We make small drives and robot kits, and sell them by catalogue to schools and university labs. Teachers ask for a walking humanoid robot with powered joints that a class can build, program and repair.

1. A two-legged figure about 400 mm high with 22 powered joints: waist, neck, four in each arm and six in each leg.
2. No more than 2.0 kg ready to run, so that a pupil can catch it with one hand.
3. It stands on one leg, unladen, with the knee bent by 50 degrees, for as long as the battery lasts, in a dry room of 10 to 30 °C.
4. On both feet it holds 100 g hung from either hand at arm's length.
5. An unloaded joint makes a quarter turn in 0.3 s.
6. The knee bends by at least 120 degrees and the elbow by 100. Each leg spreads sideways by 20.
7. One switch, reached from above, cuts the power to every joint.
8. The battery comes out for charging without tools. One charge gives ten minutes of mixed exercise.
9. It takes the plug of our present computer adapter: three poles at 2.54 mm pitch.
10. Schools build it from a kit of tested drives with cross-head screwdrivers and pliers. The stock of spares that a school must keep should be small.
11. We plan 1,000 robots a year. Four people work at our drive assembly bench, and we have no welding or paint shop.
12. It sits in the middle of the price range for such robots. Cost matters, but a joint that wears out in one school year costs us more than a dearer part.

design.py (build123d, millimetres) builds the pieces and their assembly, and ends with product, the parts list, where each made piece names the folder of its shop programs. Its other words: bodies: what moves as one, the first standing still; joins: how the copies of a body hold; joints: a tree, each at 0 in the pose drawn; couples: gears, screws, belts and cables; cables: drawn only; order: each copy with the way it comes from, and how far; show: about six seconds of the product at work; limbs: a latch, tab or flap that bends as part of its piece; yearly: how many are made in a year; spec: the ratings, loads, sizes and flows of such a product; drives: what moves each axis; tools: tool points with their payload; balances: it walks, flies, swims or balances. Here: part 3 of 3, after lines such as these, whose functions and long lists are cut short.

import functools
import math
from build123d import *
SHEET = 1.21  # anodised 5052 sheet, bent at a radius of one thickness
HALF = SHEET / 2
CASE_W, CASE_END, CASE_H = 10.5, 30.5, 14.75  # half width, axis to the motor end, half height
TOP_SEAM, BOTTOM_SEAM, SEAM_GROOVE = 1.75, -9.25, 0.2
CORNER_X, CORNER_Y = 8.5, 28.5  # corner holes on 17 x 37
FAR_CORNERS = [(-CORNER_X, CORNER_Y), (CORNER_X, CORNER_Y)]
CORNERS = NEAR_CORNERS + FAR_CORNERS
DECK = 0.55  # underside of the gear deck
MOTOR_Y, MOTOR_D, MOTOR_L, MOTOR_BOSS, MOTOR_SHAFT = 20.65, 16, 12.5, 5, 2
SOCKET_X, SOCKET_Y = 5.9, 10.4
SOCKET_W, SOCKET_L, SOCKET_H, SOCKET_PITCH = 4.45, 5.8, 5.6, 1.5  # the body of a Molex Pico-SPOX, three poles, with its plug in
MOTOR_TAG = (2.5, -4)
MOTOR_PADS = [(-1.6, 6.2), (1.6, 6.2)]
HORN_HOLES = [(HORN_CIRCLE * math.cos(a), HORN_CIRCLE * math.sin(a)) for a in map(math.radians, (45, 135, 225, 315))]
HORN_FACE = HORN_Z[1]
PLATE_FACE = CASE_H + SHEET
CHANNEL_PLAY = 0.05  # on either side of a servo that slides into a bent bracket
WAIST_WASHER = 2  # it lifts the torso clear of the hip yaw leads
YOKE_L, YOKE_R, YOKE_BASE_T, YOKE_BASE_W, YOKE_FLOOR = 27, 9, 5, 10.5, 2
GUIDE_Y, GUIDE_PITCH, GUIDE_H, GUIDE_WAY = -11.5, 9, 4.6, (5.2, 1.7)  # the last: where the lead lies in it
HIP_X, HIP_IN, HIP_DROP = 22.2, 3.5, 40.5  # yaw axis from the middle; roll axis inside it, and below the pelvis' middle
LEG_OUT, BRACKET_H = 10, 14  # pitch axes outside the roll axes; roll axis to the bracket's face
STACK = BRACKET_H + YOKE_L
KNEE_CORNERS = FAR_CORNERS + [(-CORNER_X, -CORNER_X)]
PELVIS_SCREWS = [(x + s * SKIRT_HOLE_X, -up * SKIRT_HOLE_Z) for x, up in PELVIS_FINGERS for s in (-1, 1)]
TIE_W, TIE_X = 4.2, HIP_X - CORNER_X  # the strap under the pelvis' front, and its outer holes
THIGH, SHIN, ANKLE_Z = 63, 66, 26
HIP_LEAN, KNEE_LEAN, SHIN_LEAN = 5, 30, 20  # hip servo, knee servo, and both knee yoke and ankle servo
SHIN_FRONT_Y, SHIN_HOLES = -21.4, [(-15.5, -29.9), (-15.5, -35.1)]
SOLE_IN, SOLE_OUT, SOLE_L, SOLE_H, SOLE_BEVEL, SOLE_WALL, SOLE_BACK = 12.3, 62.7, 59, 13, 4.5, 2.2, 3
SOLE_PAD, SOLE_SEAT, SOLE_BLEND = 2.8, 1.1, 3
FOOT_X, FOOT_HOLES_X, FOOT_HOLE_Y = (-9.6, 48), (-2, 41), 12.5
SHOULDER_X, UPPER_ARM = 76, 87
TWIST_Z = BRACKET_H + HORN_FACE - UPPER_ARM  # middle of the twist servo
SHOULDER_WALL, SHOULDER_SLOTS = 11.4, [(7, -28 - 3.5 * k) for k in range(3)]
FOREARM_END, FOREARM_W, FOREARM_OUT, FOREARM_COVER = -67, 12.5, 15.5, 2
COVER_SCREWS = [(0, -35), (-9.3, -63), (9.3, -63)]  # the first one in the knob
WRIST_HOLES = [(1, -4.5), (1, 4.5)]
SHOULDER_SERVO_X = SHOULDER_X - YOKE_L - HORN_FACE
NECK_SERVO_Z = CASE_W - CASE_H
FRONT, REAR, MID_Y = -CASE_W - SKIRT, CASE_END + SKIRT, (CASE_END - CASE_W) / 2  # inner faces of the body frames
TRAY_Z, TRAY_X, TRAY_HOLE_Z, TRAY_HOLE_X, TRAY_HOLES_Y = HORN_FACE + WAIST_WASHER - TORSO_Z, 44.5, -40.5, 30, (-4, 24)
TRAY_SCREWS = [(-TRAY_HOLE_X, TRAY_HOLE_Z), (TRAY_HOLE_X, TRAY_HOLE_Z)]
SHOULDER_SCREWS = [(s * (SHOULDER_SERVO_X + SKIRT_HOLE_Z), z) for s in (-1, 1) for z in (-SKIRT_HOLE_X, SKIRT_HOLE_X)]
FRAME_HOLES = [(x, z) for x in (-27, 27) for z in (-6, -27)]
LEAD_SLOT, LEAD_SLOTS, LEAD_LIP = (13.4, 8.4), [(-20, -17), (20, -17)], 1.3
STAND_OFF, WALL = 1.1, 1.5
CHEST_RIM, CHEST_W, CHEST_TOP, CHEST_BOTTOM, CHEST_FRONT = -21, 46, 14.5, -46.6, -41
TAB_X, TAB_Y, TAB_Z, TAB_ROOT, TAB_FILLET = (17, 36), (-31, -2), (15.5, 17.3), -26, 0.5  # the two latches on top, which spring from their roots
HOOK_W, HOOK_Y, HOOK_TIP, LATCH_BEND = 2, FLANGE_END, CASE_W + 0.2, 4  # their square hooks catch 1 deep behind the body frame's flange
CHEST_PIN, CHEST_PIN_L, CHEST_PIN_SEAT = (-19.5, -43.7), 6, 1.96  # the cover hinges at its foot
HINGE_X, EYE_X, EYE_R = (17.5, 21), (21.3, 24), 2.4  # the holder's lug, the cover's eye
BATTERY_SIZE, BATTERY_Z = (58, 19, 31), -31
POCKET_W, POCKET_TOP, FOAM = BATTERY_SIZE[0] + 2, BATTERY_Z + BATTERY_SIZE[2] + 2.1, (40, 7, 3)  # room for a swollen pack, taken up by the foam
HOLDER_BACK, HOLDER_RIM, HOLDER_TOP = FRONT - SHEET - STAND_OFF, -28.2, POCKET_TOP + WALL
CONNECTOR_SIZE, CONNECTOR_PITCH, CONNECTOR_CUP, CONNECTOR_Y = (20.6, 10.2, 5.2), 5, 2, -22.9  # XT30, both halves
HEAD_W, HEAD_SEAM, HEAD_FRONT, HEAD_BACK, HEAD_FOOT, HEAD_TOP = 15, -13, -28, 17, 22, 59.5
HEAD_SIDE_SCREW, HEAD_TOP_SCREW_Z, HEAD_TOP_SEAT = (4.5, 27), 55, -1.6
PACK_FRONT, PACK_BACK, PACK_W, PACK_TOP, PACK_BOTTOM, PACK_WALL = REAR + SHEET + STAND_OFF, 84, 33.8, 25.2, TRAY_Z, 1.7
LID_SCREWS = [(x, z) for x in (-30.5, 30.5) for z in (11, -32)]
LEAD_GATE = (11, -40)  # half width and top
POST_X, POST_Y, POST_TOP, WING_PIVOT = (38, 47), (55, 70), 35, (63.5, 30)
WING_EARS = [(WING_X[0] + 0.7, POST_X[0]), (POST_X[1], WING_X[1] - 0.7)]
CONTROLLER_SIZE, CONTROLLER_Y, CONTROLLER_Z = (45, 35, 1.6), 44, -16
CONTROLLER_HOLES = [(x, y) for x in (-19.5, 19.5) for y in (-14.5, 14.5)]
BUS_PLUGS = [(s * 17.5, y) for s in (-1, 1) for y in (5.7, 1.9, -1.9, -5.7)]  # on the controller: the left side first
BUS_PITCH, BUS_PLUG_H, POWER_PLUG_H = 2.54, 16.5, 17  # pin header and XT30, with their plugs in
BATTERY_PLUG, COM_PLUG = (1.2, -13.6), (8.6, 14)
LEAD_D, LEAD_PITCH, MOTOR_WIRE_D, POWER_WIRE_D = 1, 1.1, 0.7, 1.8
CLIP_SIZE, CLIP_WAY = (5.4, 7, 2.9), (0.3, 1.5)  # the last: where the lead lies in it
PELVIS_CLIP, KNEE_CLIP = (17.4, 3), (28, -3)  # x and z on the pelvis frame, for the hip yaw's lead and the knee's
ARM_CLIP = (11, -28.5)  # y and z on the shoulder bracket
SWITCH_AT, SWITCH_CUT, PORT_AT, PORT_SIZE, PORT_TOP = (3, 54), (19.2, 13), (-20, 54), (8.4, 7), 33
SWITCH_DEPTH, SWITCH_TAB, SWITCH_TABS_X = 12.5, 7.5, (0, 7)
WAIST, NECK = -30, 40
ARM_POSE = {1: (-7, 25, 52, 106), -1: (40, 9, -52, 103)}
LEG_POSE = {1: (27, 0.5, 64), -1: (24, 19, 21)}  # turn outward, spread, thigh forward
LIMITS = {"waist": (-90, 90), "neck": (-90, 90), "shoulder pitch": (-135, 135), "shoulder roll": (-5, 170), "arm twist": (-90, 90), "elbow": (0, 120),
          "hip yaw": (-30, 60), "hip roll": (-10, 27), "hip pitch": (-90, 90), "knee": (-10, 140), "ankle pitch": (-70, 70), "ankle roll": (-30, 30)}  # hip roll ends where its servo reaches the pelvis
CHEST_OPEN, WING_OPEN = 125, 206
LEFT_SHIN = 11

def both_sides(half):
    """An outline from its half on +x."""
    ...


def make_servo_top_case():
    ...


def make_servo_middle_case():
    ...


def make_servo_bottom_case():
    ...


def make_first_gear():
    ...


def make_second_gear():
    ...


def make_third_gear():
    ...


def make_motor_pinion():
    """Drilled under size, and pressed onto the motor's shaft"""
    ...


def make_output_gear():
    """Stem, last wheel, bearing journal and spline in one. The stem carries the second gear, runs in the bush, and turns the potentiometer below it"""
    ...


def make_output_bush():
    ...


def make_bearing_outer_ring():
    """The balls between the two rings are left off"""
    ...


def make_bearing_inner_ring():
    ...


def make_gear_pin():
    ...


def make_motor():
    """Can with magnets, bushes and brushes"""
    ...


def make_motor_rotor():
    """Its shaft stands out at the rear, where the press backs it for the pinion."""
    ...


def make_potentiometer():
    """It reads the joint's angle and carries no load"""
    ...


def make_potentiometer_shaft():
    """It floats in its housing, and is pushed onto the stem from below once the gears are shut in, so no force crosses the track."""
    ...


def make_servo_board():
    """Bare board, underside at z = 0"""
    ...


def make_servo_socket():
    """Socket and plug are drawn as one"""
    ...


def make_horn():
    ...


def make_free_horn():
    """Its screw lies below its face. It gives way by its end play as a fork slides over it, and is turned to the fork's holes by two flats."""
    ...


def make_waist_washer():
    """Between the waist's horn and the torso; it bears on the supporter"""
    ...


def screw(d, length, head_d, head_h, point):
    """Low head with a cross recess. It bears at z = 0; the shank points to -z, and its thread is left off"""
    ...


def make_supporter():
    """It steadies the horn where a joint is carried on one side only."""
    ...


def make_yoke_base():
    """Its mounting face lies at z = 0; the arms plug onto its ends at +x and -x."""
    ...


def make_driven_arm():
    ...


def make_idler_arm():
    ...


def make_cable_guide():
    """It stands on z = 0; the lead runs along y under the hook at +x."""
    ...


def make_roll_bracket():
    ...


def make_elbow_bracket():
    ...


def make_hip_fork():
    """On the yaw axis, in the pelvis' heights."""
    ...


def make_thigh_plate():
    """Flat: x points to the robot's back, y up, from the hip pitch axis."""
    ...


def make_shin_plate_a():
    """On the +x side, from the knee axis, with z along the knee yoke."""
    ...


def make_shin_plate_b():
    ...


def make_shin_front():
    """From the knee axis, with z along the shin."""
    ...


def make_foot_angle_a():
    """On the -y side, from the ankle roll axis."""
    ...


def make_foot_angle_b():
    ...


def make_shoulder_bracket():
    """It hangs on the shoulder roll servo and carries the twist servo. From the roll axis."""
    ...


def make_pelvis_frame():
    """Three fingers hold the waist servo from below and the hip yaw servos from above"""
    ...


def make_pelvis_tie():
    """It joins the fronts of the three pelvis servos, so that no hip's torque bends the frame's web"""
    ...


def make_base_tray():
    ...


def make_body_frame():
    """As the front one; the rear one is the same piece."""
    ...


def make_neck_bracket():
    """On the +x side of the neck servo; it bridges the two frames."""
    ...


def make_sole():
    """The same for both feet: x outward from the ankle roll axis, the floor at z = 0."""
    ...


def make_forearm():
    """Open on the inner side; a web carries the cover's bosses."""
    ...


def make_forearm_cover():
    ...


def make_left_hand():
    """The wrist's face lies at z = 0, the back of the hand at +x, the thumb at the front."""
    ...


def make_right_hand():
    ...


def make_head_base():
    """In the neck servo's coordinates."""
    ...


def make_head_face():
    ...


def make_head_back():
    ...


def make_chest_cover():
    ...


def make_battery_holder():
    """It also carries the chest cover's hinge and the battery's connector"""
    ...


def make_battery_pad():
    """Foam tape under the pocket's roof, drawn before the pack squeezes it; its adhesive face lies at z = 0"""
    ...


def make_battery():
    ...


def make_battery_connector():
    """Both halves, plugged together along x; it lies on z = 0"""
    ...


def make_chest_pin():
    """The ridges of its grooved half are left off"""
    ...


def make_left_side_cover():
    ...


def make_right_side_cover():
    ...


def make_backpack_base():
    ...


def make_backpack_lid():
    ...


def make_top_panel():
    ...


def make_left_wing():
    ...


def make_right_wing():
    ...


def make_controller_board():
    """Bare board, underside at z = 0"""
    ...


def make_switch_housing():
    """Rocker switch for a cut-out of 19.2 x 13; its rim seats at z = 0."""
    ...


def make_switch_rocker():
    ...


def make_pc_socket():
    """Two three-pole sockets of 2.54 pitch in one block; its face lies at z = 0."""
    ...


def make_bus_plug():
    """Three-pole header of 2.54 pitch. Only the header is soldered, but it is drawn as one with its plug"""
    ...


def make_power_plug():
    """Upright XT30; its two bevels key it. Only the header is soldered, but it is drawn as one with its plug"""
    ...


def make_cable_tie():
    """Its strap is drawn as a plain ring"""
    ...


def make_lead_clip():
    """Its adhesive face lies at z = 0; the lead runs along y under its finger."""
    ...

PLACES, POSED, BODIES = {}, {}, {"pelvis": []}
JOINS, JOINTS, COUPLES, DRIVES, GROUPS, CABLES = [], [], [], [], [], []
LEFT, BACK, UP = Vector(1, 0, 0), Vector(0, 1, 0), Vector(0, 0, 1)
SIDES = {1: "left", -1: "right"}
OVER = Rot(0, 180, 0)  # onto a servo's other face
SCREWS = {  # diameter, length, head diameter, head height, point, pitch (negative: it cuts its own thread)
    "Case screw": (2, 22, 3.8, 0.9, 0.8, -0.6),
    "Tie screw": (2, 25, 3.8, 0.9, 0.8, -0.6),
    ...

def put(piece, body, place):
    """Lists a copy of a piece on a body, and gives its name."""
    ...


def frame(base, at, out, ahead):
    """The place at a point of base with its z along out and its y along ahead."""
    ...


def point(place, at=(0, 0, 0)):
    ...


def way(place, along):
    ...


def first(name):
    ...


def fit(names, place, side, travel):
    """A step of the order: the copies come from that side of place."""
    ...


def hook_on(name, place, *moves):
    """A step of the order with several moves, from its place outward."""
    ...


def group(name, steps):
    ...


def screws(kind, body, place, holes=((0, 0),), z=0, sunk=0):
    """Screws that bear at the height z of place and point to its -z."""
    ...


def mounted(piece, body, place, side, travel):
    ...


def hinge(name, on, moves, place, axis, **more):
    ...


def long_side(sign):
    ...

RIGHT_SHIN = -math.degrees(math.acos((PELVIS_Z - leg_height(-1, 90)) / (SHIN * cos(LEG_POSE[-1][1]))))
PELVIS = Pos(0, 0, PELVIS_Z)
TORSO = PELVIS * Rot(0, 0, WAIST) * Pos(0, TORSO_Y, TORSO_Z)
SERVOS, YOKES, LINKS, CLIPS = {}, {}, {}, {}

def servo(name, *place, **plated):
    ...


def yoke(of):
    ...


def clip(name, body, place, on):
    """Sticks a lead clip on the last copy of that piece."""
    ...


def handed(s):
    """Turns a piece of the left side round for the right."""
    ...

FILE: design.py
def leg(s):
    """One leg from the hip yaw servo down. Gives the steps of that servo, of the hip fork, and those that hang the leg on."""
    side, (turn, spread, forward), shin_angle = SIDES[s], LEG_POSE[s], LEFT_SHIN if s > 0 else RIGHT_SHIN
    fork_b, hip_b, thigh_b, shin_b, ankle_b, foot_b = (f"{side} {link}" for link in ("hip fork", "hip", "thigh", "shin", "ankle", "foot"))
    out, zero = LEFT * s, (0, 0, 0)
    fork = PELVIS * Pos(s * HIP_X, 0, 0) * Rot(0, 0, s * turn)
    hip = fork * Pos(-s * HIP_IN, 0, -HIP_DROP) * Rot(0, -s * spread, 0)
    thigh = hip * Pos(s * LEG_OUT, 0, -STACK) * Rot(-forward, 0, 0)
    shin = thigh * Pos(0, 0, -THIGH) * Rot(forward - shin_angle, 0, 0)
    knee_yoke = shin * Rot(-SHIN_LEAN, 0, 0)
    ankle = shin * Pos(0, 0, -SHIN) * Rot(shin_angle, 0, 0)
    foot = ankle * Pos(-s * LEG_OUT, 0, -STACK) * Rot(0, s * spread, 0)
    LINKS.update({fork_b: fork, hip_b: hip, thigh_b: thigh, shin_b: shin, ankle_b: ankle, foot_b: foot})

    yaw = servo(f"{side} hip yaw", "pelvis", frame(PELVIS, out * HIP_X, -UP, BACK), fork_b, frame(fork, zero, -UP, BACK), plated=CORNERS)
    roll = servo(f"{side} hip roll", hip_b, frame(hip, zero, -BACK, out), fork_b, frame(fork, (-s * HIP_IN, 0, -HIP_DROP), -BACK, out), plated=long_side(s), play=CHANNEL_PLAY)
    pitch = servo(f"{side} hip pitch", thigh_b, frame(thigh * Rot(HIP_LEAN, 0, 0), zero, -out, -UP), hip_b, frame(hip, (s * LEG_OUT, 0, -STACK), -out, -UP), plated=FAR_CORNERS)
    knee = servo(f"{side} knee", thigh_b, frame(thigh * Pos(0, 0, -THIGH) * Rot(KNEE_LEAN, 0, 0), zero, -out, UP), shin_b, frame(knee_yoke, zero, -out, UP), plated=[(-s * x, y) for x, y in KNEE_CORNERS])
    swing = servo(f"{side} ankle pitch", shin_b, frame(shin * Pos(0, 0, -SHIN) * Rot(SHIN_LEAN, 0, 0), zero, -out, UP), ankle_b, frame(ankle, zero, -out, UP), plated=FAR_CORNERS)
    tilt = servo(f"{side} ankle roll", ankle_b, frame(ankle, (-s * LEG_OUT, 0, -STACK), -BACK, out), foot_b, frame(foot, zero, -BACK, out), plated=long_side(-s), play=CHANNEL_PLAY)
    yaw.drives("pelvis", fork, UP * s, LIMITS["hip yaw"], turn)
    roll.drives(fork_b, hip, -BACK * s, LIMITS["hip roll"], spread)
    pitch.drives(hip_b, thigh, -LEFT, LIMITS["hip pitch"], forward)
    knee.drives(thigh_b, shin, LEFT, LIMITS["knee"], forward - shin_angle)
    swing.drives(shin_b, ankle, -LEFT, LIMITS["ankle pitch"], -shin_angle)
    tilt.drives(ankle_b, foot, BACK * s, LIMITS["ankle roll"], spread)
    hip_yoke, shin_yoke, ankle_yoke = yoke(pitch), yoke(knee), yoke(swing)

    def block(body, roll_servo, bracket, its_yoke):
        return group(body, [first(roll_servo.with_horns()), mounted("Roll bracket", body, bracket, -UP, 12), roll_servo.under_screws(), roll_servo.top_screws(), *its_yoke.opened("Machine screw")])

    def thigh_plate(x):
        return fit(put("Thigh plate", thigh_b, frame(thigh, (x * s - HALF, 0, 0), LEFT, UP)), thigh, out * x / abs(x), 6)

    hip_block = block(hip_b, roll, hip * Pos(s * LEG_OUT, 0, -BRACKET_H), hip_yoke)
    ankle_block = block(ankle_b, tilt, ankle * Pos(0, 0, -YOKE_L) * OVER, ankle_yoke)
    thigh_link = group(thigh_b, [first(pitch.bare()), thigh_plate(CASE_H + HALF), pitch.under_screws(), fit(knee.bare(), thigh, -out, 40), knee.under_screws(),
                                 thigh_plate(-CASE_H - HALF), pitch.top_screws(), knee.top_screws()])
    plates = {1: "Shin plate A", -1: "Shin plate B"}
    front_screws = {x: screws("Machine screw", shin_b, frame(shin, zero, LEFT * x, UP), [(x * y, z) for y, z in SHIN_HOLES], PLATE_FACE) for x in (-1, 1)}
    shin_link = group(shin_b, [first(swing.bare()), fit(put(plates[s], shin_b, knee_yoke), shin, out, 20), swing.under_screws(), mounted("Shin front", shin_b, shin, -BACK, 15), front_screws[s],
                               fit(put(plates[-s], shin_b, knee_yoke), shin, -out, 20), swing.top_screws(), front_screws[-s], *shin_yoke.opened("Machine screw")])
    angles = [fit(put(piece, foot_b, foot * handed(s)), foot, BACK * y * s, 15) for piece, y in (("Foot angle A", -1), ("Foot angle B", 1))]
    sole_screws = screws("Machine screw", foot_b, frame(foot, (0, 0, SOLE_SEAT - ANKLE_Z), -UP, BACK), [(-s * x, y) for x in FOOT_HOLES_X for y in (-FOOT_HOLE_Y, FOOT_HOLE_Y)])
    whole = group(f"{side} leg", [
        first(hip_block), hip_yoke.takes(thigh_link), *hip_yoke.closed(way(hip, BACK)), shin_yoke.goes_on(shin_link), *shin_yoke.closed(way(knee_yoke, BACK)),
        ankle_yoke.goes_on(ankle_block), *ankle_yoke.closed(way(ankle, BACK)), *angles, tilt.horn_screws(), tilt.horn_screws(OVER), tilt.centre_screw(),
        mounted("Sole", foot_b, foot * Pos(0, SOLE_BACK, -ANKLE_Z) * handed(s), -UP, 20), sole_screws])
    return ([fit(yaw.supported((s * CORNER_X, -CORNER_X)), PELVIS, -UP, 40), yaw.under_screws()], [mounted("Hip fork", fork_b, fork * handed(s), -UP, 5), yaw.horn_screws()],
            [fit(whole, fork, -UP, 30), roll.horn_screws(), roll.horn_screws(OVER), roll.centre_screw()])

def arm(s):
    """One arm from the shoulder pitch servo down. Gives that servo as a group, and the steps that hang the arm on."""
    side, (forward, outward, turn, bend) = SIDES[s], ARM_POSE[s]
    shoulder_b, upper_b, elbow_b, fore_b = (f"{side} {link}" for link in ("shoulder", "upper arm", "elbow block", "forearm"))
    out, zero = LEFT * s, (0, 0, 0)
    shoulder = TORSO * Pos(s * SHOULDER_X, 0, 0) * Rot(-forward, 0, 0)
    upper = shoulder * Rot(0, -s * outward, 0)
    elbow = upper * Pos(0, 0, -UPPER_ARM) * Rot(0, 0, s * turn)
    fore = elbow * Rot(-bend, 0, 0)
    LINKS.update({shoulder_b: shoulder, upper_b: upper, elbow_b: elbow, fore_b: fore})

    pitch = servo(f"{side} shoulder pitch", "torso", frame(TORSO, out * SHOULDER_SERVO_X, out, BACK), shoulder_b, frame(shoulder, out * (SHOULDER_SERVO_X - SHOULDER_X), out, BACK))
    roll = servo(f"{side} shoulder roll", upper_b, frame(upper, zero, -BACK, -UP), shoulder_b, frame(shoulder, zero, -BACK, out), plated=FAR_CORNERS, play=CHANNEL_PLAY)
    twist = servo(f"{side} arm twist", upper_b, frame(upper, UP * TWIST_Z, -UP, BACK), elbow_b, frame(elbow, UP * (UPPER_ARM + TWIST_Z), -UP, BACK), plated=CORNERS)
    joint = servo(f"{side} elbow", elbow_b, frame(elbow, zero, -out, BACK), fore_b, frame(fore, zero, -out, UP), plated=long_side(s), play=CHANNEL_PLAY)
    pitch.drives("torso", shoulder, -LEFT, LIMITS["shoulder pitch"], forward)
    roll.drives(shoulder_b, upper, -BACK * s, LIMITS["shoulder roll"], outward)
    twist.drives(upper_b, elbow, UP * s, LIMITS["arm twist"], turn)
    joint.drives(elbow_b, fore, -LEFT, LIMITS["elbow"], bend)
    shoulder_yoke, elbow_yoke = yoke(roll), yoke(joint)

    shell = fore * handed(s)
    fore_link = group(fore_b, [
        first(put("Forearm", fore_b, shell)), mounted("Forearm cover", fore_b, shell, LEFT, 5),
        screws("Tapping screw", fore_b, frame(shell, zero, LEFT, UP), COVER_SCREWS, FOREARM_OUT + FOREARM_COVER),
        mounted(f"{side.title()} hand", fore_b, fore * Pos(0, 0, FOREARM_END), -UP, 5), screws("Tapping screw", fore_b, shell * Pos(0, 0, FOREARM_END) * Rot(180, 0, 0), WRIST_HOLES, YOKE_FLOOR),
        *elbow_yoke.opened("Tapping screw")])
    upper_link = group(upper_b, [
        first(twist.supported()), mounted("Shoulder bracket", upper_b, upper, UP, 8), twist.under_screws(), fit(roll.bare(), upper, UP, 15), roll.under_screws(), roll.top_screws(),
        mounted("Elbow bracket", elbow_b, frame(elbow, (0, MID_Y, BRACKET_H), -UP, LEFT), UP, 5), twist.horn_screws(),
        clip(upper_b, upper_b, frame(upper, (s * (SHOULDER_WALL + SHEET), *ARM_CLIP), out, -UP), "Shoulder bracket"),
        fit(joint.bare(), elbow, -UP, 15), joint.under_screws(), joint.top_screws(), elbow_yoke.goes_on(fore_link), *elbow_yoke.closed()])
    return pitch.supported(), [*shoulder_yoke.opened("Shoulder screw"), shoulder_yoke.takes(upper_link), *shoulder_yoke.closed(way(shoulder, -UP))]


def facing(y, side):
    """On the torso at y, looking to the back (1) or to the front (-1); the holes' patterns are symmetric."""
    return frame(TORSO, (0, y, 0), BACK * side, UP)


def head(neck):
    skull = LINKS["head"] = TORSO * Rot(0, 0, NECK)
    return [mounted("Head base", "head", neck.turned, UP, 6), neck.centre_screw(), mounted("Head back", "head", skull, BACK, 30),
            *[screws("Tapping screw", "head", frame(skull, (0, *HEAD_SIDE_SCREW), LEFT * s, UP), z=HEAD_W - 0.5) for s in SIDES],
            mounted("Head face", "head", skull, -BACK, 15), screws("Tapping screw", "head", frame(skull, (0, HEAD_TOP_SEAT, HEAD_TOP_SCREW_Z), BACK, UP), sunk=15)]


CONTROLLER = frame(TORSO, (0, CONTROLLER_Y, CONTROLLER_Z), BACK, UP)
COM = CONTROLLER * Pos(*COM_PLUG, CONTROLLER_SIZE[2]) * OVER
SWITCH = TORSO * Pos(*SWITCH_AT, PACK_TOP)
PORT = TORSO * Pos(*PORT_AT, PORT_TOP - 1)


def backpack():
    panel, housing, rocker, port = put("Top panel", "torso", TORSO), put("Switch housing", "torso", SWITCH), put("Switch rocker", "rocker", SWITCH), put("PC socket", "torso", PORT)
    JOINS.extend([[housing, panel, "snap"], [port, panel, "glue"]])
    hinge("power switch", "torso", "rocker", SWITCH * Pos(0, 0, 1), BACK, range=[0, 20], holds_by=[housing, rocker])
    top = group("top panel", [first(panel), fit([housing, rocker], TORSO, UP, 25), fit(port, TORSO, -UP, 12)])
    board, face = put("Controller board", "torso", CONTROLLER), CONTROLLER * Pos(0, 0, CONTROLLER_SIZE[2])
    plugs = [*(put("Bus plug", "torso", face * Pos(*at)) for at in BUS_PLUGS), put("Power plug", "torso", face * Pos(*BATTERY_PLUG)), put("Servo socket", "torso", COM)]
    JOINS.extend([plug, board, "solder"] for plug in plugs)
    controller = group("controller", [first(board), fit(plugs, CONTROLLER, UP, 5)])
    steps = [mounted("Backpack base", "torso", TORSO, BACK, 10), screws("Machine screw", "torso", facing(REAR + SHEET + WALL, 1), FRAME_HOLES),
             fit(controller, CONTROLLER, UP, 45), screws("Tapping screw", "torso", CONTROLLER, CONTROLLER_HOLES, CONTROLLER_SIZE[2]),
             fit(top, TORSO, BACK, 45), mounted("Backpack lid", "torso", TORSO, BACK, 25), screws("Tapping screw", "torso", facing(PACK_BACK, 1), LID_SCREWS)]
    for s, side in SIDES.items():
        body, pivot = f"{side} wing", frame(TORSO, (0, *WING_PIVOT), LEFT * s, UP)
        wing = put(f"{side.title()} wing", body, TORSO)
        steps += [fit(wing, TORSO, BACK, 45), screws("Wing screw", "torso", pivot, z=WING_EARS[1][1])]
        hinge(body, "torso", body, TORSO * Pos(s * POST_X[1], *WING_PIVOT), LEFT, range=[0, WING_OPEN], holds_by=[wing, "Backpack base-1"])  # its screw squeezes the outer ear against the post
    return steps


BATTERY = TORSO * Pos(0, HOLDER_BACK - WALL - BATTERY_SIZE[1] / 2, BATTERY_Z)
CONNECTOR = TORSO * Pos(0, CONNECTOR_Y, HOLDER_TOP)


def chest():
    holder, battery, cover = put("Battery holder", "torso", TORSO), put("Battery", "torso", BATTERY), put("Chest cover", "chest cover", TORSO)
    pins = [put("Chest pin", "torso", frame(TORSO, (s * EYE_X[1], *CHEST_PIN), -LEFT * s, UP)) for s in SIDES]
    connector = put("Battery connector", "torso", CONNECTOR)
    pad = put("Battery pad", "torso", TORSO * Pos(0, HOLDER_RIM + 1 + FOAM[1] / 2, POCKET_TOP - 0.06))
    JOINS.extend([pin, holder, "press"] for pin in pins)
    JOINS.append([pad, holder, "glue"])
    JOINS.extend([part, holder, "rests"] for part in (battery, connector))  # the foam and the latched cover keep the battery in, and its leads the connector
    upright = {name: -POSED[name] for name in ("waist", *(f"{side} {joint}" for side in SIDES.values() for joint in ("arm twist", "elbow")))}
    hinge("chest cover", "torso", "chest cover", TORSO * Pos(0, *CHEST_PIN), LEFT, range=[0, CHEST_OPEN], holds_by=["left chest latch", "Body frame-1"],  # unlatched, it falls open and lies against the pelvis
          after={**{f"{side} chest latch": LATCH_BEND for side in SIDES.values()}, **upright})
    steps = [fit(holder, TORSO, -BACK, 10), screws("Machine screw", "torso", facing(FRONT - SHEET - WALL, -1), FRAME_HOLES), hook_on(pad, TORSO, -UP * 3, -BACK * 12),
             fit([battery, connector], TORSO, -BACK, 25), hook_on(cover, TORSO, UP * 1.2, -BACK * 30), *[fit(pin, TORSO, LEFT * s, CHEST_W - HINGE_X[0]) for pin, s in zip(pins, SIDES)]]
    for s, side in SIDES.items():
        steps += [mounted(f"{side.title()} side cover", "torso", TORSO, LEFT * s, 5), screws("Machine screw", "torso", frame(TORSO, (0, 0, 0), LEFT * s, UP), [(s * y, TRAY_HOLE_Z) for y in TRAY_HOLES_Y], CHEST_W)]
    return steps


def robot():
    """Lists every copy, joint and drive, and gives the order of assembly."""
    waist = servo("waist", "pelvis", PELVIS, "torso", PELVIS * Rot(0, 0, WAIST), plated=CORNERS)
    waist.drives("pelvis", PELVIS, UP, LIMITS["waist"], WAIST)
    neck = servo("neck", "torso", TORSO * Pos(0, 0, NECK_SERVO_Z), "head", TORSO * Pos(0, 0, NECK_SERVO_Z) * Rot(0, 0, NECK))
    neck.drives("torso", TORSO, UP, LIMITS["neck"], NECK)
    LINKS.update({"pelvis": PELVIS, "torso": TORSO})
    legs, arms = [leg(s) for s in SIDES], [arm(s) for s in SIDES]
    about_middle = TORSO * Pos(0, MID_Y, 0) * Rot(0, 0, 180) * Pos(0, -MID_Y, 0)
    front, rear = facing(FRONT - SHEET, -1), facing(REAR + SHEET, 1)
    torso = group("torso", [
        first(put("Body frame", "torso", TORSO)), *[fit(shoulder, TORSO, BACK, 15) for shoulder, _ in arms], screws("Short tapping screw", "torso", front, SHOULDER_SCREWS),
        mounted("Body frame", "torso", about_middle, -BACK, 15), screws("Short tapping screw", "torso", rear, SHOULDER_SCREWS), fit(neck.bare(), TORSO, -UP, 80),
        *[mounted("Neck bracket", "torso", place, UP, 8) for place in (TORSO, about_middle)], screws("Neck screw", "torso", neck.place, CORNERS, CASE_H + 2 * SHEET)])
    strap = PELVIS * Pos(0, -CORNER_X, -PLATE_FACE) * OVER
    order = [first(put("Pelvis frame", "pelvis", PELVIS)), fit(waist.supported(), PELVIS, UP, 40), waist.case_screws(FAR_CORNERS, PLATE_FACE), *legs[0][0], *legs[1][0],
             mounted("Pelvis tie", "pelvis", strap, UP, 6), *[screws(kind, "pelvis", strap, both_sides([(x, 0)]), SHEET) for kind, x in (("Tie screw", CORNER_X), ("Neck screw", TIE_X))], *legs[0][1], *legs[1][1],
             screws("Short tapping screw", "pelvis", frame(PELVIS, (0, REAR + SHEET, 0), BACK, UP), PELVIS_SCREWS),
             *[clip(f"{side} {joint}", "pelvis", frame(PELVIS, (s * x, REAR + SHEET, z), BACK, along), "Pelvis frame")
               for s, side in SIDES.items() for joint, (x, z), along in (("hip yaw", PELVIS_CLIP, UP), ("knee", KNEE_CLIP, LEFT * s))],
             mounted("Waist washer", "torso", waist.turned * Pos(0, 0, HORN_FACE), UP, 5), mounted("Base tray", "torso", TORSO, UP, 5),
             screws("Tapping screw", "torso", waist.turned, HORN_HOLES, HORN_FACE + WAIST_WASHER + SHEET), fit(torso, TORSO, UP, 15),
             *[screws("Machine screw", "torso", face, TRAY_SCREWS) for face in (front, rear)], *legs[0][2], *legs[1][2], *chest(), *arms[0][1], *arms[1][1], *head(neck), *backpack()]
    return GROUPS + order


# ---------------------------------------------------------------- leads

def spot(body, place, at, along=None, across=None, pitch=LEAD_PITCH):
    """A point that a lead passes; its direction, and the way its cores lie side by side, follow from its neighbours unless given."""
    return [body, Vector(point(place, at)), along and Vector(way(place, along)), across and Vector(way(place, across)), pitch]


def via(link, s, *points):
    """Points on a link of the side s, with x outward; a fourth entry is the lead's direction there."""
    body = link if link in LINKS else f"{SIDES[s]} {link}"
    return [spot(body, LINKS[body], (s * x, y, z), *(Vector(s * v.X, v.Y, v.Z) for v in along)) for x, y, z, *along in points]


def plug(name, k, sense):
    """The mouth of a servo's socket: sense is 1 where the lead goes in, -1 where it comes out."""
    unit = SERVOS[name]
    return spot(unit.case, unit.place, (k * SOCKET_X, SOCKET_Y, BOTTOM_SEAM - SOCKET_H), UP * sense, BACK, SOCKET_PITCH)


def through_yoke(name, lift=0):
    """Through a yoke's cable guide, outward from the torso: to the pivot at hip and shoulder, away from it at knee and ankle."""
    unit = YOKES[name]
    toward_pivot = 1 if Vector(way(unit.guide, BACK)).dot(Vector(way(unit.place, BACK))) > 0 else -1
    sense = toward_pivot if "hip" in name or "shoulder" in name else -toward_pivot
    return [spot(unit.body, unit.guide, (GUIDE_WAY[0], sense * y, GUIDE_WAY[1] + lift), BACK * sense, LEFT) for y in (-4, 4)]


def through_clip(name):
    """Along a lead clip's y."""
    body, place = CLIPS[name]
    return [spot(body, place, (CLIP_WAY[0], y, CLIP_WAY[1]), BACK, LEFT) for y in (-CLIP_SIZE[1] / 2, CLIP_SIZE[1] / 2)]


def lead(*spots, cores=(-1, 0, 1), d=LEAD_D, finishes=("black rubber",) * 3):
    """A flat lead, core by core."""
    across = spots[0][3]
    for before, here, after in zip(spots[:1] + spots, spots, spots[1:] + spots[-1:]):
        if here[2] is None:
            a, b = here[1] - before[1], after[1] - here[1]
            here[2] = (a.normalized() * b.length ** 0.5 + b.normalized() * a.length ** 0.5).normalized()
        carried = (across - (before[2] + here[2]) * (across.dot(here[2]) / (1.001 + before[2].dot(here[2]))))
        carried = (carried - here[2] * carried.dot(here[2])).normalized()
        across = here[3] = carried if here[3] is None else here[3] * math.copysign(1, here[3].dot(carried))
    for core, finish in zip(cores, finishes):
        CABLES.append({"d": d, "finish": finish, "through": [[body, list(at + side * (core * pitch)), list(along)] for body, at, along, side, pitch in spots]})
    return spots


def tie(at):
    """A cable tie round a lead; its head lies on the lead's flat side."""
    body, where, along, across, _ = at
    return put("Cable tie", body, Plane(where, along.cross(across), along).location)


def flat(spots, across):
    """The cores lie side by side that way on the link."""
    for one in spots:
        one[3] = Vector(way(LINKS[one[0]], across))
    return spots


def wiring():
    """All leads; gives the cable ties. Sockets that a bracket or the torso covers later get their plugs while the servo is still open to the hand."""
    ties, board = [], CONTROLLER * Pos(0, 0, CONTROLLER_SIZE[2])
    for unit in SERVOS.values():
        for (x, y), s in zip(MOTOR_PADS, (-1, 1)):
            tag = (s * MOTOR_TAG[0], MOTOR_Y + MOTOR_TAG[1] - 0.8, DECK - MOTOR_L - 0.6)
            passes = ((tag, -BACK), ((x, y + 3, tag[2]), -BACK), ((x, y, BOTTOM_SEAM), UP))
            CABLES.append({"d": MOTOR_WIRE_D, "finish": "red plastic" if s > 0 else "black plastic", "through": [[unit.case, point(unit.place, at), way(unit.place, along)] for at, along in passes]})
    for s, side in SIDES.items():
        bus = [spot("torso", board, (*at, BUS_PLUG_H), UP, LEFT, BUS_PITCH) for at in BUS_PLUGS[2 - 2 * s:][:4]]
        z = [CONTROLLER_Z + y for _, y in BUS_PLUGS[:4]]

        def socket(joint, k, sense):
            return plug(f"{side} {joint}", k * s, sense)

        def on(link, *points, across=None):
            spots = via(link, s, *points)
            return flat(spots, across) if across else spots

        def gate(x):
            """Out through the foot of the backpack's lid."""
            return on("torso", (x, 73, LEAD_GATE[1] - 1.9), (x, 79, LEAD_GATE[1] - 2.6), (x, 84, -51), across=LEFT)

        lead(bus[0], *on("torso", (23, 70, z[0]), (36, 68, z[0]), (41, 52, z[0]), (45, 42.5, z[0] - 2), across=UP), *on("torso", (52, 40, -18), (54, 37, -36), (53, 31, -41), (51, 28, -30)),
             *on("torso", (49.9, 28, -8), (50.6, 28, 8), (46.5, 26, 14), (38, 21, 12), (24, 13, 11.9), (15.6, SOCKET_Y, 12.6, -LEFT), (12.3, SOCKET_Y, 9.2, -UP), across=BACK), socket("shoulder pitch", -1, 1))
        arm_lead = lead(bus[1], *on("torso", (23, 70, z[1]), (36, 68, z[1]), (41, 52, z[1]), (45, 42.5, z[1] - 2), across=UP), *on("torso", (54, 43.5, -23.5), (57.5, 49.5, -40.5), (57, 35.5, -50), (59, 27, -34.5)),
                        *on("shoulder", (-21, 25, -13)), *through_yoke(f"{side} shoulder roll"), *on("upper arm", (3, 29.5, -8.5), (-1.5, 26.5, -16.5)), socket("shoulder roll", 1, 1))
        lead(socket("shoulder roll", -1, -1), *on("upper arm", (7, 21.5, -12.5), (9, 25.5, -18), (9.5, 25, -26), (7, 19, -33), (6, 13, -35)), socket("arm twist", -1, 1))
        slack = [(17.5, 14, -55), (17, 31, -62), (31, 20, 20)] if s > 0 else [(23, 3, -56), (28, 4, 16)]  # it follows the twist outward or inward
        elbow_lead = lead(socket("arm twist", 1, -1), *on("upper arm", (-6, 13, -35), (-4, 21, -33), (4, 31, -22), (13, 30, -6), (15.5, 17, -5), (14, 11.5, -16)), *through_clip(f"{side} upper arm"),
                          *on("upper arm", (14.2, 12, -43), *slack[:-1]), *on("elbow block", slack[-1], (26, 13, 2), (20, 11, -5.4)), socket("elbow", -1, 1))
        x = PELVIS_CLIP[0]
        lead(bus[3], *on("torso", (15, 67, z[3] - 4), (7, 68, -34), across=LEFT), *gate(3.8), *on("pelvis", (5, 62, -20), (8, 50, -42), (12, 41, -30), (x, 38, -12), across=LEFT), *through_clip(f"{side} hip yaw"),
             *on("pelvis", (x, 36.1, 13.3, UP), (x, 32.6, 16.8, -BACK), (18.6, 25.5, 16.8), (24, 15.5, 17.4, -BACK), across=LEFT), *on("pelvis", (19.5, SOCKET_Y, 17.95, -LEFT), across=BACK), socket("hip yaw", 1, 1))
        lead(socket("hip yaw", -1, -1), *on("pelvis", (31.3, SOCKET_Y, 17.95, LEFT), (34.4, SOCKET_Y, 14.85, -UP), (36.3, SOCKET_Y, -2), across=BACK), *on("pelvis", (37, 22, -18), (37, 40, -29)),
             *on("hip", (29, 29, 7), (24, 20, 6), (14.8, 17.9, SOCKET_X, -LEFT), across=UP), socket("hip roll", -1, 1))
        lead(socket("hip roll", 1, -1), *on("hip", (13, 21, -7.5), (24, 25.5, -10.5), (33.5, 15.5, -13.5)), *through_yoke(f"{side} hip pitch", -0.6), *on("thigh", (27, 10, -3), (25, 10, -12)), socket("hip pitch", 1, 1))
        knee_lead = lead(bus[2], *on("torso", (19, 68, z[2] - 4), (12, 69, -34), across=LEFT), *gate(7.6), *on("pelvis", (11, 68.5, -22), (15, 58, -50), (17, 46.5, -36), (16.5, 41.5, -10)),
                         *through_clip(f"{side} knee"), *on("pelvis", (38, 41.5, -5.5), (33, 55.5, -22), (28, 58, -50)), *on("hip", (31, 31, -12), (37, 11, -11)),
                         *through_yoke(f"{side} hip pitch", 0.6), *on("thigh", (32, 11.5, -6), (30, 16, -20), (27, 7, -35), (26.5, -7, -47.5), (21.5, -10, -54.5)), socket("knee", 1, 1))
        shin_lead = lead(socket("knee", -1, -1), *on("thigh", (22, 1, -47), (29, 4, -53)), *through_yoke(f"{side} knee"), *on("shin", (26, -3, -32), (27, -7, -48), (21.5, -9, -56.5)), socket("ankle pitch", 1, 1))
        lead(socket("ankle pitch", -1, -1), *on("shin", (22, 3, -50), (29, 5, -56)), *through_yoke(f"{side} ankle pitch"), *on("ankle", (24.5, 10, -27), (18, 20.5, -34.5)), *on("ankle", (4.8, 17.9, -35, -LEFT), across=UP), socket("ankle roll", -1, 1))
        ties += [tie(arm_lead[6]), tie(elbow_lead[4]), tie(elbow_lead[10]), tie(knee_lead[-5]), tie(shin_lead[6])]
        if s > 0:
            lead(socket("shoulder pitch", 1, -1), *on("torso", (12.4, SOCKET_Y, -9.1, -UP), (12.4, SOCKET_Y, -19.1, -UP), (9.1, SOCKET_Y, -22.3, -LEFT), across=BACK), plug("neck", 1, 1))
            lead(plug("neck", -1, -1), *on("torso", (-2, 12, -26), (12, 20, -24)), *on("torso", (19.5, 28, -18), (20, REAR + 2, -17), (18, 40.5, -23), (13, 42, -35), (6, 54, -41), across=LEFT), *gate(0),
                 *on("pelvis", (0, 62, -20), (0, 50, -42), (0, 41, -30)), *on("pelvis", (1, 33, -18, -BACK), (SOCKET_X, 14.8, -18.2, -BACK), across=LEFT), plug("waist", -1, 1))
    plus, minus = (spot("torso", board, (BATTERY_PLUG[0] + k * CONNECTOR_PITCH / 2, BATTERY_PLUG[1], POWER_PLUG_H), -UP, LEFT) for k in (-1, 1))
    tabs = [spot("torso", SWITCH, (x, 0, -SWITCH_DEPTH - SWITCH_TAB), UP * sense, LEFT) for x, sense in zip(SWITCH_TABS_X, (-1, 1))]

    def cup(end, k):
        return spot("torso", CONNECTOR, (end * (CONNECTOR_SIZE[0] / 2 + CONNECTOR_CUP), k * CONNECTOR_PITCH / 2, CONNECTOR_SIZE[2] / 2), -LEFT, BACK)

    def harness(k):
        """From the connector, down behind the battery and through both frames' slots, to the controller's lower edge."""
        x, z = LEAD_SLOTS[0][0] + k * 1.2, LEAD_SLOTS[0][1]
        return [cup(-1, k), *via("torso", 1, (x, -16.6, HOLDER_TOP), (x, -16.4, -7, -UP), (x, -14.6, z + 0.3), (x, -6, z - 2), (x, 22, z - 1), (x, REAR + 1, z + 0.8, BACK), (x + 2.5, 41, -22.5), (x + 9, 41.5, -34), (x + 13, 50, -38))]

    power = {"cores": (0,), "d": POWER_WIRE_D}
    for k, finish in ((-1, "black plastic"), (1, "red plastic")):
        lead(spot("torso", BATTERY, (BATTERY_SIZE[0] / 2, -5.5, 23 + 1.5 * k), LEFT, BACK), *via("torso", 1, (36.5 - k, -32.5, 0), (28, -32.5, HOLDER_TOP + 3.6 - k), (19.5, -27 + 2.5 * k, HOLDER_TOP + 2.7)), cup(1, k), finishes=[finish], **power)
    lead(*harness(-1), *via("torso", 1, (-2, 67.5, -41), (-2.5, 69, -33.5)), minus, finishes=["black plastic"], **power)
    lead(*harness(1), *via("torso", 1, (6, 55, -35), (9.5, 55, -15)), tabs[1], finishes=["red plastic"], **power)
    lead(tabs[0], *via("torso", 1, (3, 58, -6), (2.5, 68, -14), (2, 70, -24)), plus, finishes=["red plastic"], **power)
    lead(spot("torso", COM, (0, 0, -SOCKET_H), -UP, BACK, SOCKET_PITCH), spot("torso", TORSO, (-14, 56, 2), across=LEFT), spot("torso", PORT, (0, 1.9, -9), UP, LEFT, BUS_PITCH))
    return ties


ORDER = robot() + [{"put": wiring(), "in_place": "tied"}]


def copies(piece, shape):
    return [place * shape for place in PLACES[piece]]


def screw_copies(kind):
    return copies(kind, screw(*SCREWS[kind][:5]))


if __name__ == "__main__":
    assembly = Compound(children=[
        *copies("Middle case", make_servo_middle_case()),  # Middle case
        *copies("Top case", make_servo_top_case()),  # Top case
        *copies("Bottom case", make_servo_bottom_case()),  # Bottom case
        *copies("Motor", make_motor()),  # Motor
        *copies("Motor rotor", make_motor_rotor()),  # Motor rotor
        *copies("Motor pinion", make_motor_pinion()),  # Motor pinion
        *copies("First gear", make_first_gear()),  # First gear
        *copies("Second gear", make_second_gear()),  # Second gear
        *copies("Third gear", make_third_gear()),  # Third gear
        *copies("Output gear", make_output_gear()),  # Output gear
        *copies("Potentiometer", make_potentiometer()),  # Potentiometer
        *copies("Potentiometer shaft", make_potentiometer_shaft()),  # Potentiometer shaft
        *copies("Output bush", make_output_bush()),  # Output bush
        *copies("Gear pin", make_gear_pin()),  # Gear pin
        *copies("Bearing outer ring", make_bearing_outer_ring()),  # Bearing outer ring
        *copies("Bearing inner ring", make_bearing_inner_ring()),  # Bearing inner ring
        *copies("Servo board", make_servo_board()),  # Servo board
        *copies("Servo socket", make_servo_socket()),  # Servo socket
        *copies("Horn", make_horn()),  # Horn
        *copies("Free horn", make_free_horn()),  # Free horn
        *copies("Supporter", make_supporter()),  # Supporter
        *copies("Yoke base", make_yoke_base()),  # Yoke base
        *copies("Driven arm", make_driven_arm()),  # Driven arm
        *copies("Idler arm", make_idler_arm()),  # Idler arm
        *copies("Cable guide", make_cable_guide()),  # Cable guide
        *copies("Pelvis frame", make_pelvis_frame()),  # Pelvis frame
        *copies("Pelvis tie", make_pelvis_tie()),  # Pelvis tie
        *copies("Hip fork", make_hip_fork()),  # Hip fork
        *copies("Roll bracket", make_roll_bracket()),  # Roll bracket
        *copies("Thigh plate", make_thigh_plate()),  # Thigh plate
        *copies("Shin plate A", make_shin_plate_a()),  # Shin plate A
        *copies("Shin plate B", make_shin_plate_b()),  # Shin plate B
        *copies("Shin front", make_shin_front()),  # Shin front
        *copies("Foot angle A", make_foot_angle_a()),  # Foot angle A
        *copies("Foot angle B", make_foot_angle_b()),  # Foot angle B
        *copies("Sole", make_sole()),  # Sole
        *copies("Waist washer", make_waist_washer()),  # Waist washer
        *copies("Base tray", make_base_tray()),  # Base tray
        *copies("Body frame", make_body_frame()),  # Body frame
        *copies("Neck bracket", make_neck_bracket()),  # Neck bracket
        *copies("Shoulder bracket", make_shoulder_bracket()),  # Shoulder bracket
        *copies("Elbow bracket", make_elbow_bracket()),  # Elbow bracket
        *copies("Forearm", make_forearm()),  # Forearm
        *copies("Forearm cover", make_forearm_cover()),  # Forearm cover
        *copies("Left hand", make_left_hand()),  # Left hand
        *copies("Right hand", make_right_hand()),  # Right hand
        *copies("Head base", make_head_base()),  # Head base
        *copies("Head back", make_head_back()),  # Head back
        *copies("Head face", make_head_face()),  # Head face
        *copies("Battery holder", make_battery_holder()),  # Battery holder
        *copies("Battery pad", make_battery_pad()),  # Battery pad
        *copies("Battery", make_battery()),  # Battery
        *copies("Battery connector", make_battery_connector()),  # Battery connector
        *copies("Chest cover", make_chest_cover()),  # Chest cover
        *copies("Chest pin", make_chest_pin()),  # Chest pin
        *copies("Left side cover", make_left_side_cover()),  # Left side cover
        *copies("Right side cover", make_right_side_cover()),  # Right side cover
        *copies("Backpack base", make_backpack_base()),  # Backpack base
        *copies("Backpack lid", make_backpack_lid()),  # Backpack lid
        *copies("Top panel", make_top_panel()),  # Top panel
        *copies("Left wing", make_left_wing()),  # Left wing
        *copies("Right wing", make_right_wing()),  # Right wing
        *copies("Controller board", make_controller_board()),  # Controller board
        *copies("Switch housing", make_switch_housing()),  # Switch housing
        *copies("Switch rocker", make_switch_rocker()),  # Switch rocker
        *copies("PC socket", make_pc_socket()),  # PC socket
        *copies("Bus plug", make_bus_plug()),  # Bus plug
        *copies("Power plug", make_power_plug()),  # Power plug
        *copies("Cable tie", make_cable_tie()),  # Cable tie
        *copies("Lead clip", make_lead_clip()),  # Lead clip
        *screw_copies("Case screw"),  # Case screw
        *screw_copies("Tie screw"),  # Tie screw
        *screw_copies("Short tapping screw"),  # Short tapping screw
        *screw_copies("Shoulder screw"),  # Shoulder screw
        *screw_copies("Tapping screw"),  # Tapping screw
        *screw_copies("Neck screw"),  # Neck screw
        *screw_copies("Machine screw"),  # Machine screw
        *screw_copies("Centre screw"),  # Centre screw
        *screw_copies("Idler screw"),  # Idler screw
        *screw_copies("Yoke screw"),  # Yoke screw
        *screw_copies("Wing screw"),  # Wing screw
    ])


def made(material, finish, *names):
    return {name: {"folder": name.lower().replace(" ", "_"), "material": material, "finish": finish} for name in names}


def bought(what, material, finish, **grams):
    return {name.replace("_", " "): {"bought": what, "material": material, "finish": finish, "grams": mass} for name, mass in grams.items()}


def bought_screw(d, length, head_d, head_h, tip, pitch):
    what = f"low head screw M{d} x {length} with nylon locking patch" if pitch > 0 else f"low head tapping screw for plastics {d} x {length}"
    return {"bought": f"{what}, head {head_d}", "material": "steel", "finish": "nickel", "threads": [{"male": True, "d": d, "pitch": pitch, "from": [0, 0, min(0, 14 - length)], "to": [0, 0, -length]}]}


def latch_box(s):
    x0, x1 = sorted((s * (TAB_X[0] - 0.5), s * (TAB_X[1] + 0.5)))
    return [[x0, CHEST_RIM + 0.1, HOOK_TIP - 0.5], [x1, TAB_Y[1] + 1, TAB_Z[1] + 1]]


def stance(waist, neck, left_arm, right_arm, left_leg, right_leg):
    angles = {"waist": waist, "neck": neck}
    for side, arm_angles, (turn, spread, thigh, shin) in zip(SIDES.values(), (left_arm, right_arm), (left_leg, right_leg)):
        joints = ("shoulder pitch", "shoulder roll", "arm twist", "elbow", "hip yaw", "hip roll", "hip pitch", "knee", "ankle pitch", "ankle roll")
        angles.update(zip((f"{side} {joint}" for joint in joints), (*arm_angles, turn, spread, thigh, thigh - shin, -shin, spread)))
    return {name: round(angle - POSED[name], 1) for name, angle in angles.items()}


GUARD, PUNCH, WAVE = (20, 15, 0, 100), (90, 5, -60, 5), (0, 140, 60, 40)
STAND, STEP = (10, 6, 44, -43.5), (10, 8, 75, -40)
SHOW = [
    (1.2, 0, 0, GUARD, GUARD, STAND, STAND),
    (0.8, 45, -45, (-30, 15, 0, 100), PUNCH, STAND, STAND),
    (0.8, -45, 45, PUNCH, (-30, 15, 0, 100), STAND, STAND),
    (0.8, 0, 0, (-20, 25, 0, 60), (40, 25, 0, 60), STEP, STAND),
    (0.6, 0, 0, (-40, 40, 0, 30), (60, 40, 0, 30), (10, 8, 80, 55), STAND),
    (0.8, 0, 0, GUARD, GUARD, STAND, STAND),
    (0.8, 0, 0, (40, 25, 0, 60), (-20, 25, 0, 60), STAND, STEP),
    (1.2, 0, -30, WAVE, WAVE, STAND, STAND),
]

product = {
    "name": "Servo biped, 22 axes",
    "yearly": 1000,
    "pieces": {
        **made("PA6-GF30", "#232326 plastic", "Middle case", "Top case", "Bottom case", "Horn", "Free horn", "Supporter"),
        **made("PA6-GF30", "#2e2e32 plastic", "Yoke base", "Driven arm", "Idler arm", "Cable guide", "Forearm", "Forearm cover"),
        **made("ABS", "#1b1b1d plastic", "Sole"),
        **made("ABS", "#303034 plastic", "Head base", "Battery holder", "Backpack base", "Backpack lid", "Top panel", "Left wing", "Right wing"),
        **made("ABS", "#585d66 plastic", "Chest cover", "Left side cover", "Right side cover", "Head back", "Head face", "Left hand", "Right hand"),
        **made("aluminium 5052-H32", "black anodised aluminium", "Pelvis frame", "Pelvis tie"),

        **made("aluminium 5052-H32", "anodised aluminium", "Hip fork", "Roll bracket", "Thigh plate", "Shin plate A", "Shin plate B", "Shin front",
               "Foot angle A", "Foot angle B", "Base tray", "Body frame", "Neck bracket", "Shoulder bracket", "Elbow bracket"),
        **made("acetal (POM)", "black plastic", "Waist washer"),
        **made("case-hardening steel 16MnCr5", "steel", "First gear", "Second gear", "Third gear", "Output gear"),
        **made("brass C360", "brass", "Motor pinion"),
        **made("FR4", "green plastic", "Servo board", "Controller board"),
        **bought("brushed DC motor 16 x 12.5, shaft 2, 11.1 V, 22000 rpm, 3.4 ohm", "steel", "zinc steel", Motor=7.5, Motor_rotor=4),
        **bought("rotary potentiometer 5k, 9.6 square, hollow shaft for a D of 2.5 x 2", "PA6", "black plastic", Potentiometer=0.4, Potentiometer_shaft=0.1),
        **bought("ball bearing MR106 6 x 10 x 2.5", "steel", "steel", Bearing_outer_ring=0.4, Bearing_inner_ring=0.3),
        **bought("Molex Pico-SPOX 87437 socket, 3 poles, 3.5 A, with plug", "PA6", "white plastic", Servo_socket=0.2),
        **bought("LiFePO4 battery pack 9.9 V 850 mAh 20C with protection circuit and thermistor", "ABS", "#26282c plastic", Battery=75),
        **bought("rectangular rocker switch 21 x 15, cut-out 19.2 x 13, 1-pole, 16 A", "PA6", "black plastic", Switch_housing=3, Switch_rocker=1),
        **bought("socket housing, 2 x 3 poles of 2.54 pitch, with contacts", "PA6", "black plastic", PC_socket=0.6),
        **bought("pin header, 3 poles of 2.54 pitch, 3 A, with keyed plug", "PA6", "black plastic", Bus_plug=0.6),
        **bought("XT30 board header, 2 poles, 15 A, with plug", "PA6", "yellow plastic", Power_plug=1.8),
        **bought("XT30 connector pair, 2 poles, 15 A", "PA6", "yellow plastic", Battery_connector=1.8),
        "Battery pad": {"bought": "self-adhesive foam pad 40 x 7 x 3", "material": "foam", "finish": "black rubber"},
        "Lead clip": {"bought": "self-adhesive clip for a flat lead, 5.4 x 7", "material": "PA6", "finish": "#2e2e32 plastic"},
        "Cable tie": {"bought": "cable tie 2.5 x 80, cut short", "material": "PA6", "finish": "white plastic"},
        "Output bush": {"bought": "sintered bronze bush 3 x 6 x 4", "material": "bronze", "finish": "bronze"},
        "Gear pin": {"bought": "hardened dowel pin 2 m6 x 16, steel, ISO 8734", "material": "steel", "finish": "steel"},
        "Chest pin": {"bought": "grooved pin 2 x 6, half length grooved, steel, DIN 1472", "material": "steel", "finish": "steel"},
        **{kind: bought_screw(*sizes) for kind, sizes in SCREWS.items()},
    },
    "bodies": BODIES,
    "joins": JOINS,
    "joints": JOINTS,
    "limbs": [{"name": f"{side} chest latch", "of": "Chest cover-1", "box": latch_box(s), "at": point(TORSO, (s * sum(TAB_X) / 2, TAB_ROOT, sum(TAB_Z) / 2)), "axis": way(TORSO, LEFT), "range": [0, LATCH_BEND]}
              for s, side in SIDES.items()],
    "couples": COUPLES,
    "drives": DRIVES,
    "tools": [{"on": f"{side.title()} hand-1", "at": point(LINKS[f"{side} forearm"], (0, 0, FOREARM_END - 25)), "payload_kg": 0.1} for side in SIDES.values()],
    "balances": True,
    # Supply: LiFePO4 pack, 9.9 V, 850 mAh, 17 A -> XT30 connector, 15 A, behind the chest cover -> rocker switch, 16 A, which cuts all drives -> XT30 -> 15 A fuse and shunt on the controller,
    # all in wire of 0.8 mm2 -> eight bus headers of 3 A, each behind a resettable fuse that holds 1.5 A and opens at 3 A -> leads of 0.2 mm2 and servo plugs of 3.5 A.
    # Logic: 3.3 V from one regulator on the controller, and from one in each servo for its ATtiny816 and its potentiometer.
    # Each motor hangs on two wires from its servo's DRV8231A bridge. The ATtiny reads its current and sets the bridge's trip level: 1.4 A (1.37 N m) for one second, 0.9 A for ten,
    # then 0.61 A (0.6 N m; 1.65 W, which warms the can by 55 to 60 K), and none once the thermistor at the can reads 90 C. There are no brakes and no fans.
    # Three-core leads (supply, ground, one-wire bus) run from socket to socket, three servos to a chain at most. On each side: header 1 -> shoulder pitch, and on the left -> neck -> waist;
    # header 2 -> shoulder roll -> arm twist -> elbow; header 3 -> knee -> ankle pitch -> ankle roll; header 4 -> hip yaw -> hip roll -> hip pitch. One more lead reaches the PC socket.
    # Budget: each ATtiny holds duty times motor current, which is what its plug carries, to 1 A (a stall at 1.4 A takes 0.8 A), so a chain takes 3 A at most and the twelve leg servos 12 A.
    # The controller reads the shunt, and from 14 A in all it lowers the servos' limits over the bus, the arms' first. Blocked for good, a chain settles at 0.6 A and all 22 servos at 4.2 A.
    "cables": CABLES,
    "order": ORDER,
    "show": [{"move": stance(*angles), "seconds": seconds} for seconds, *angles in SHOW],
    "spec": {"grams": 1800, "volts": 9.9},
}
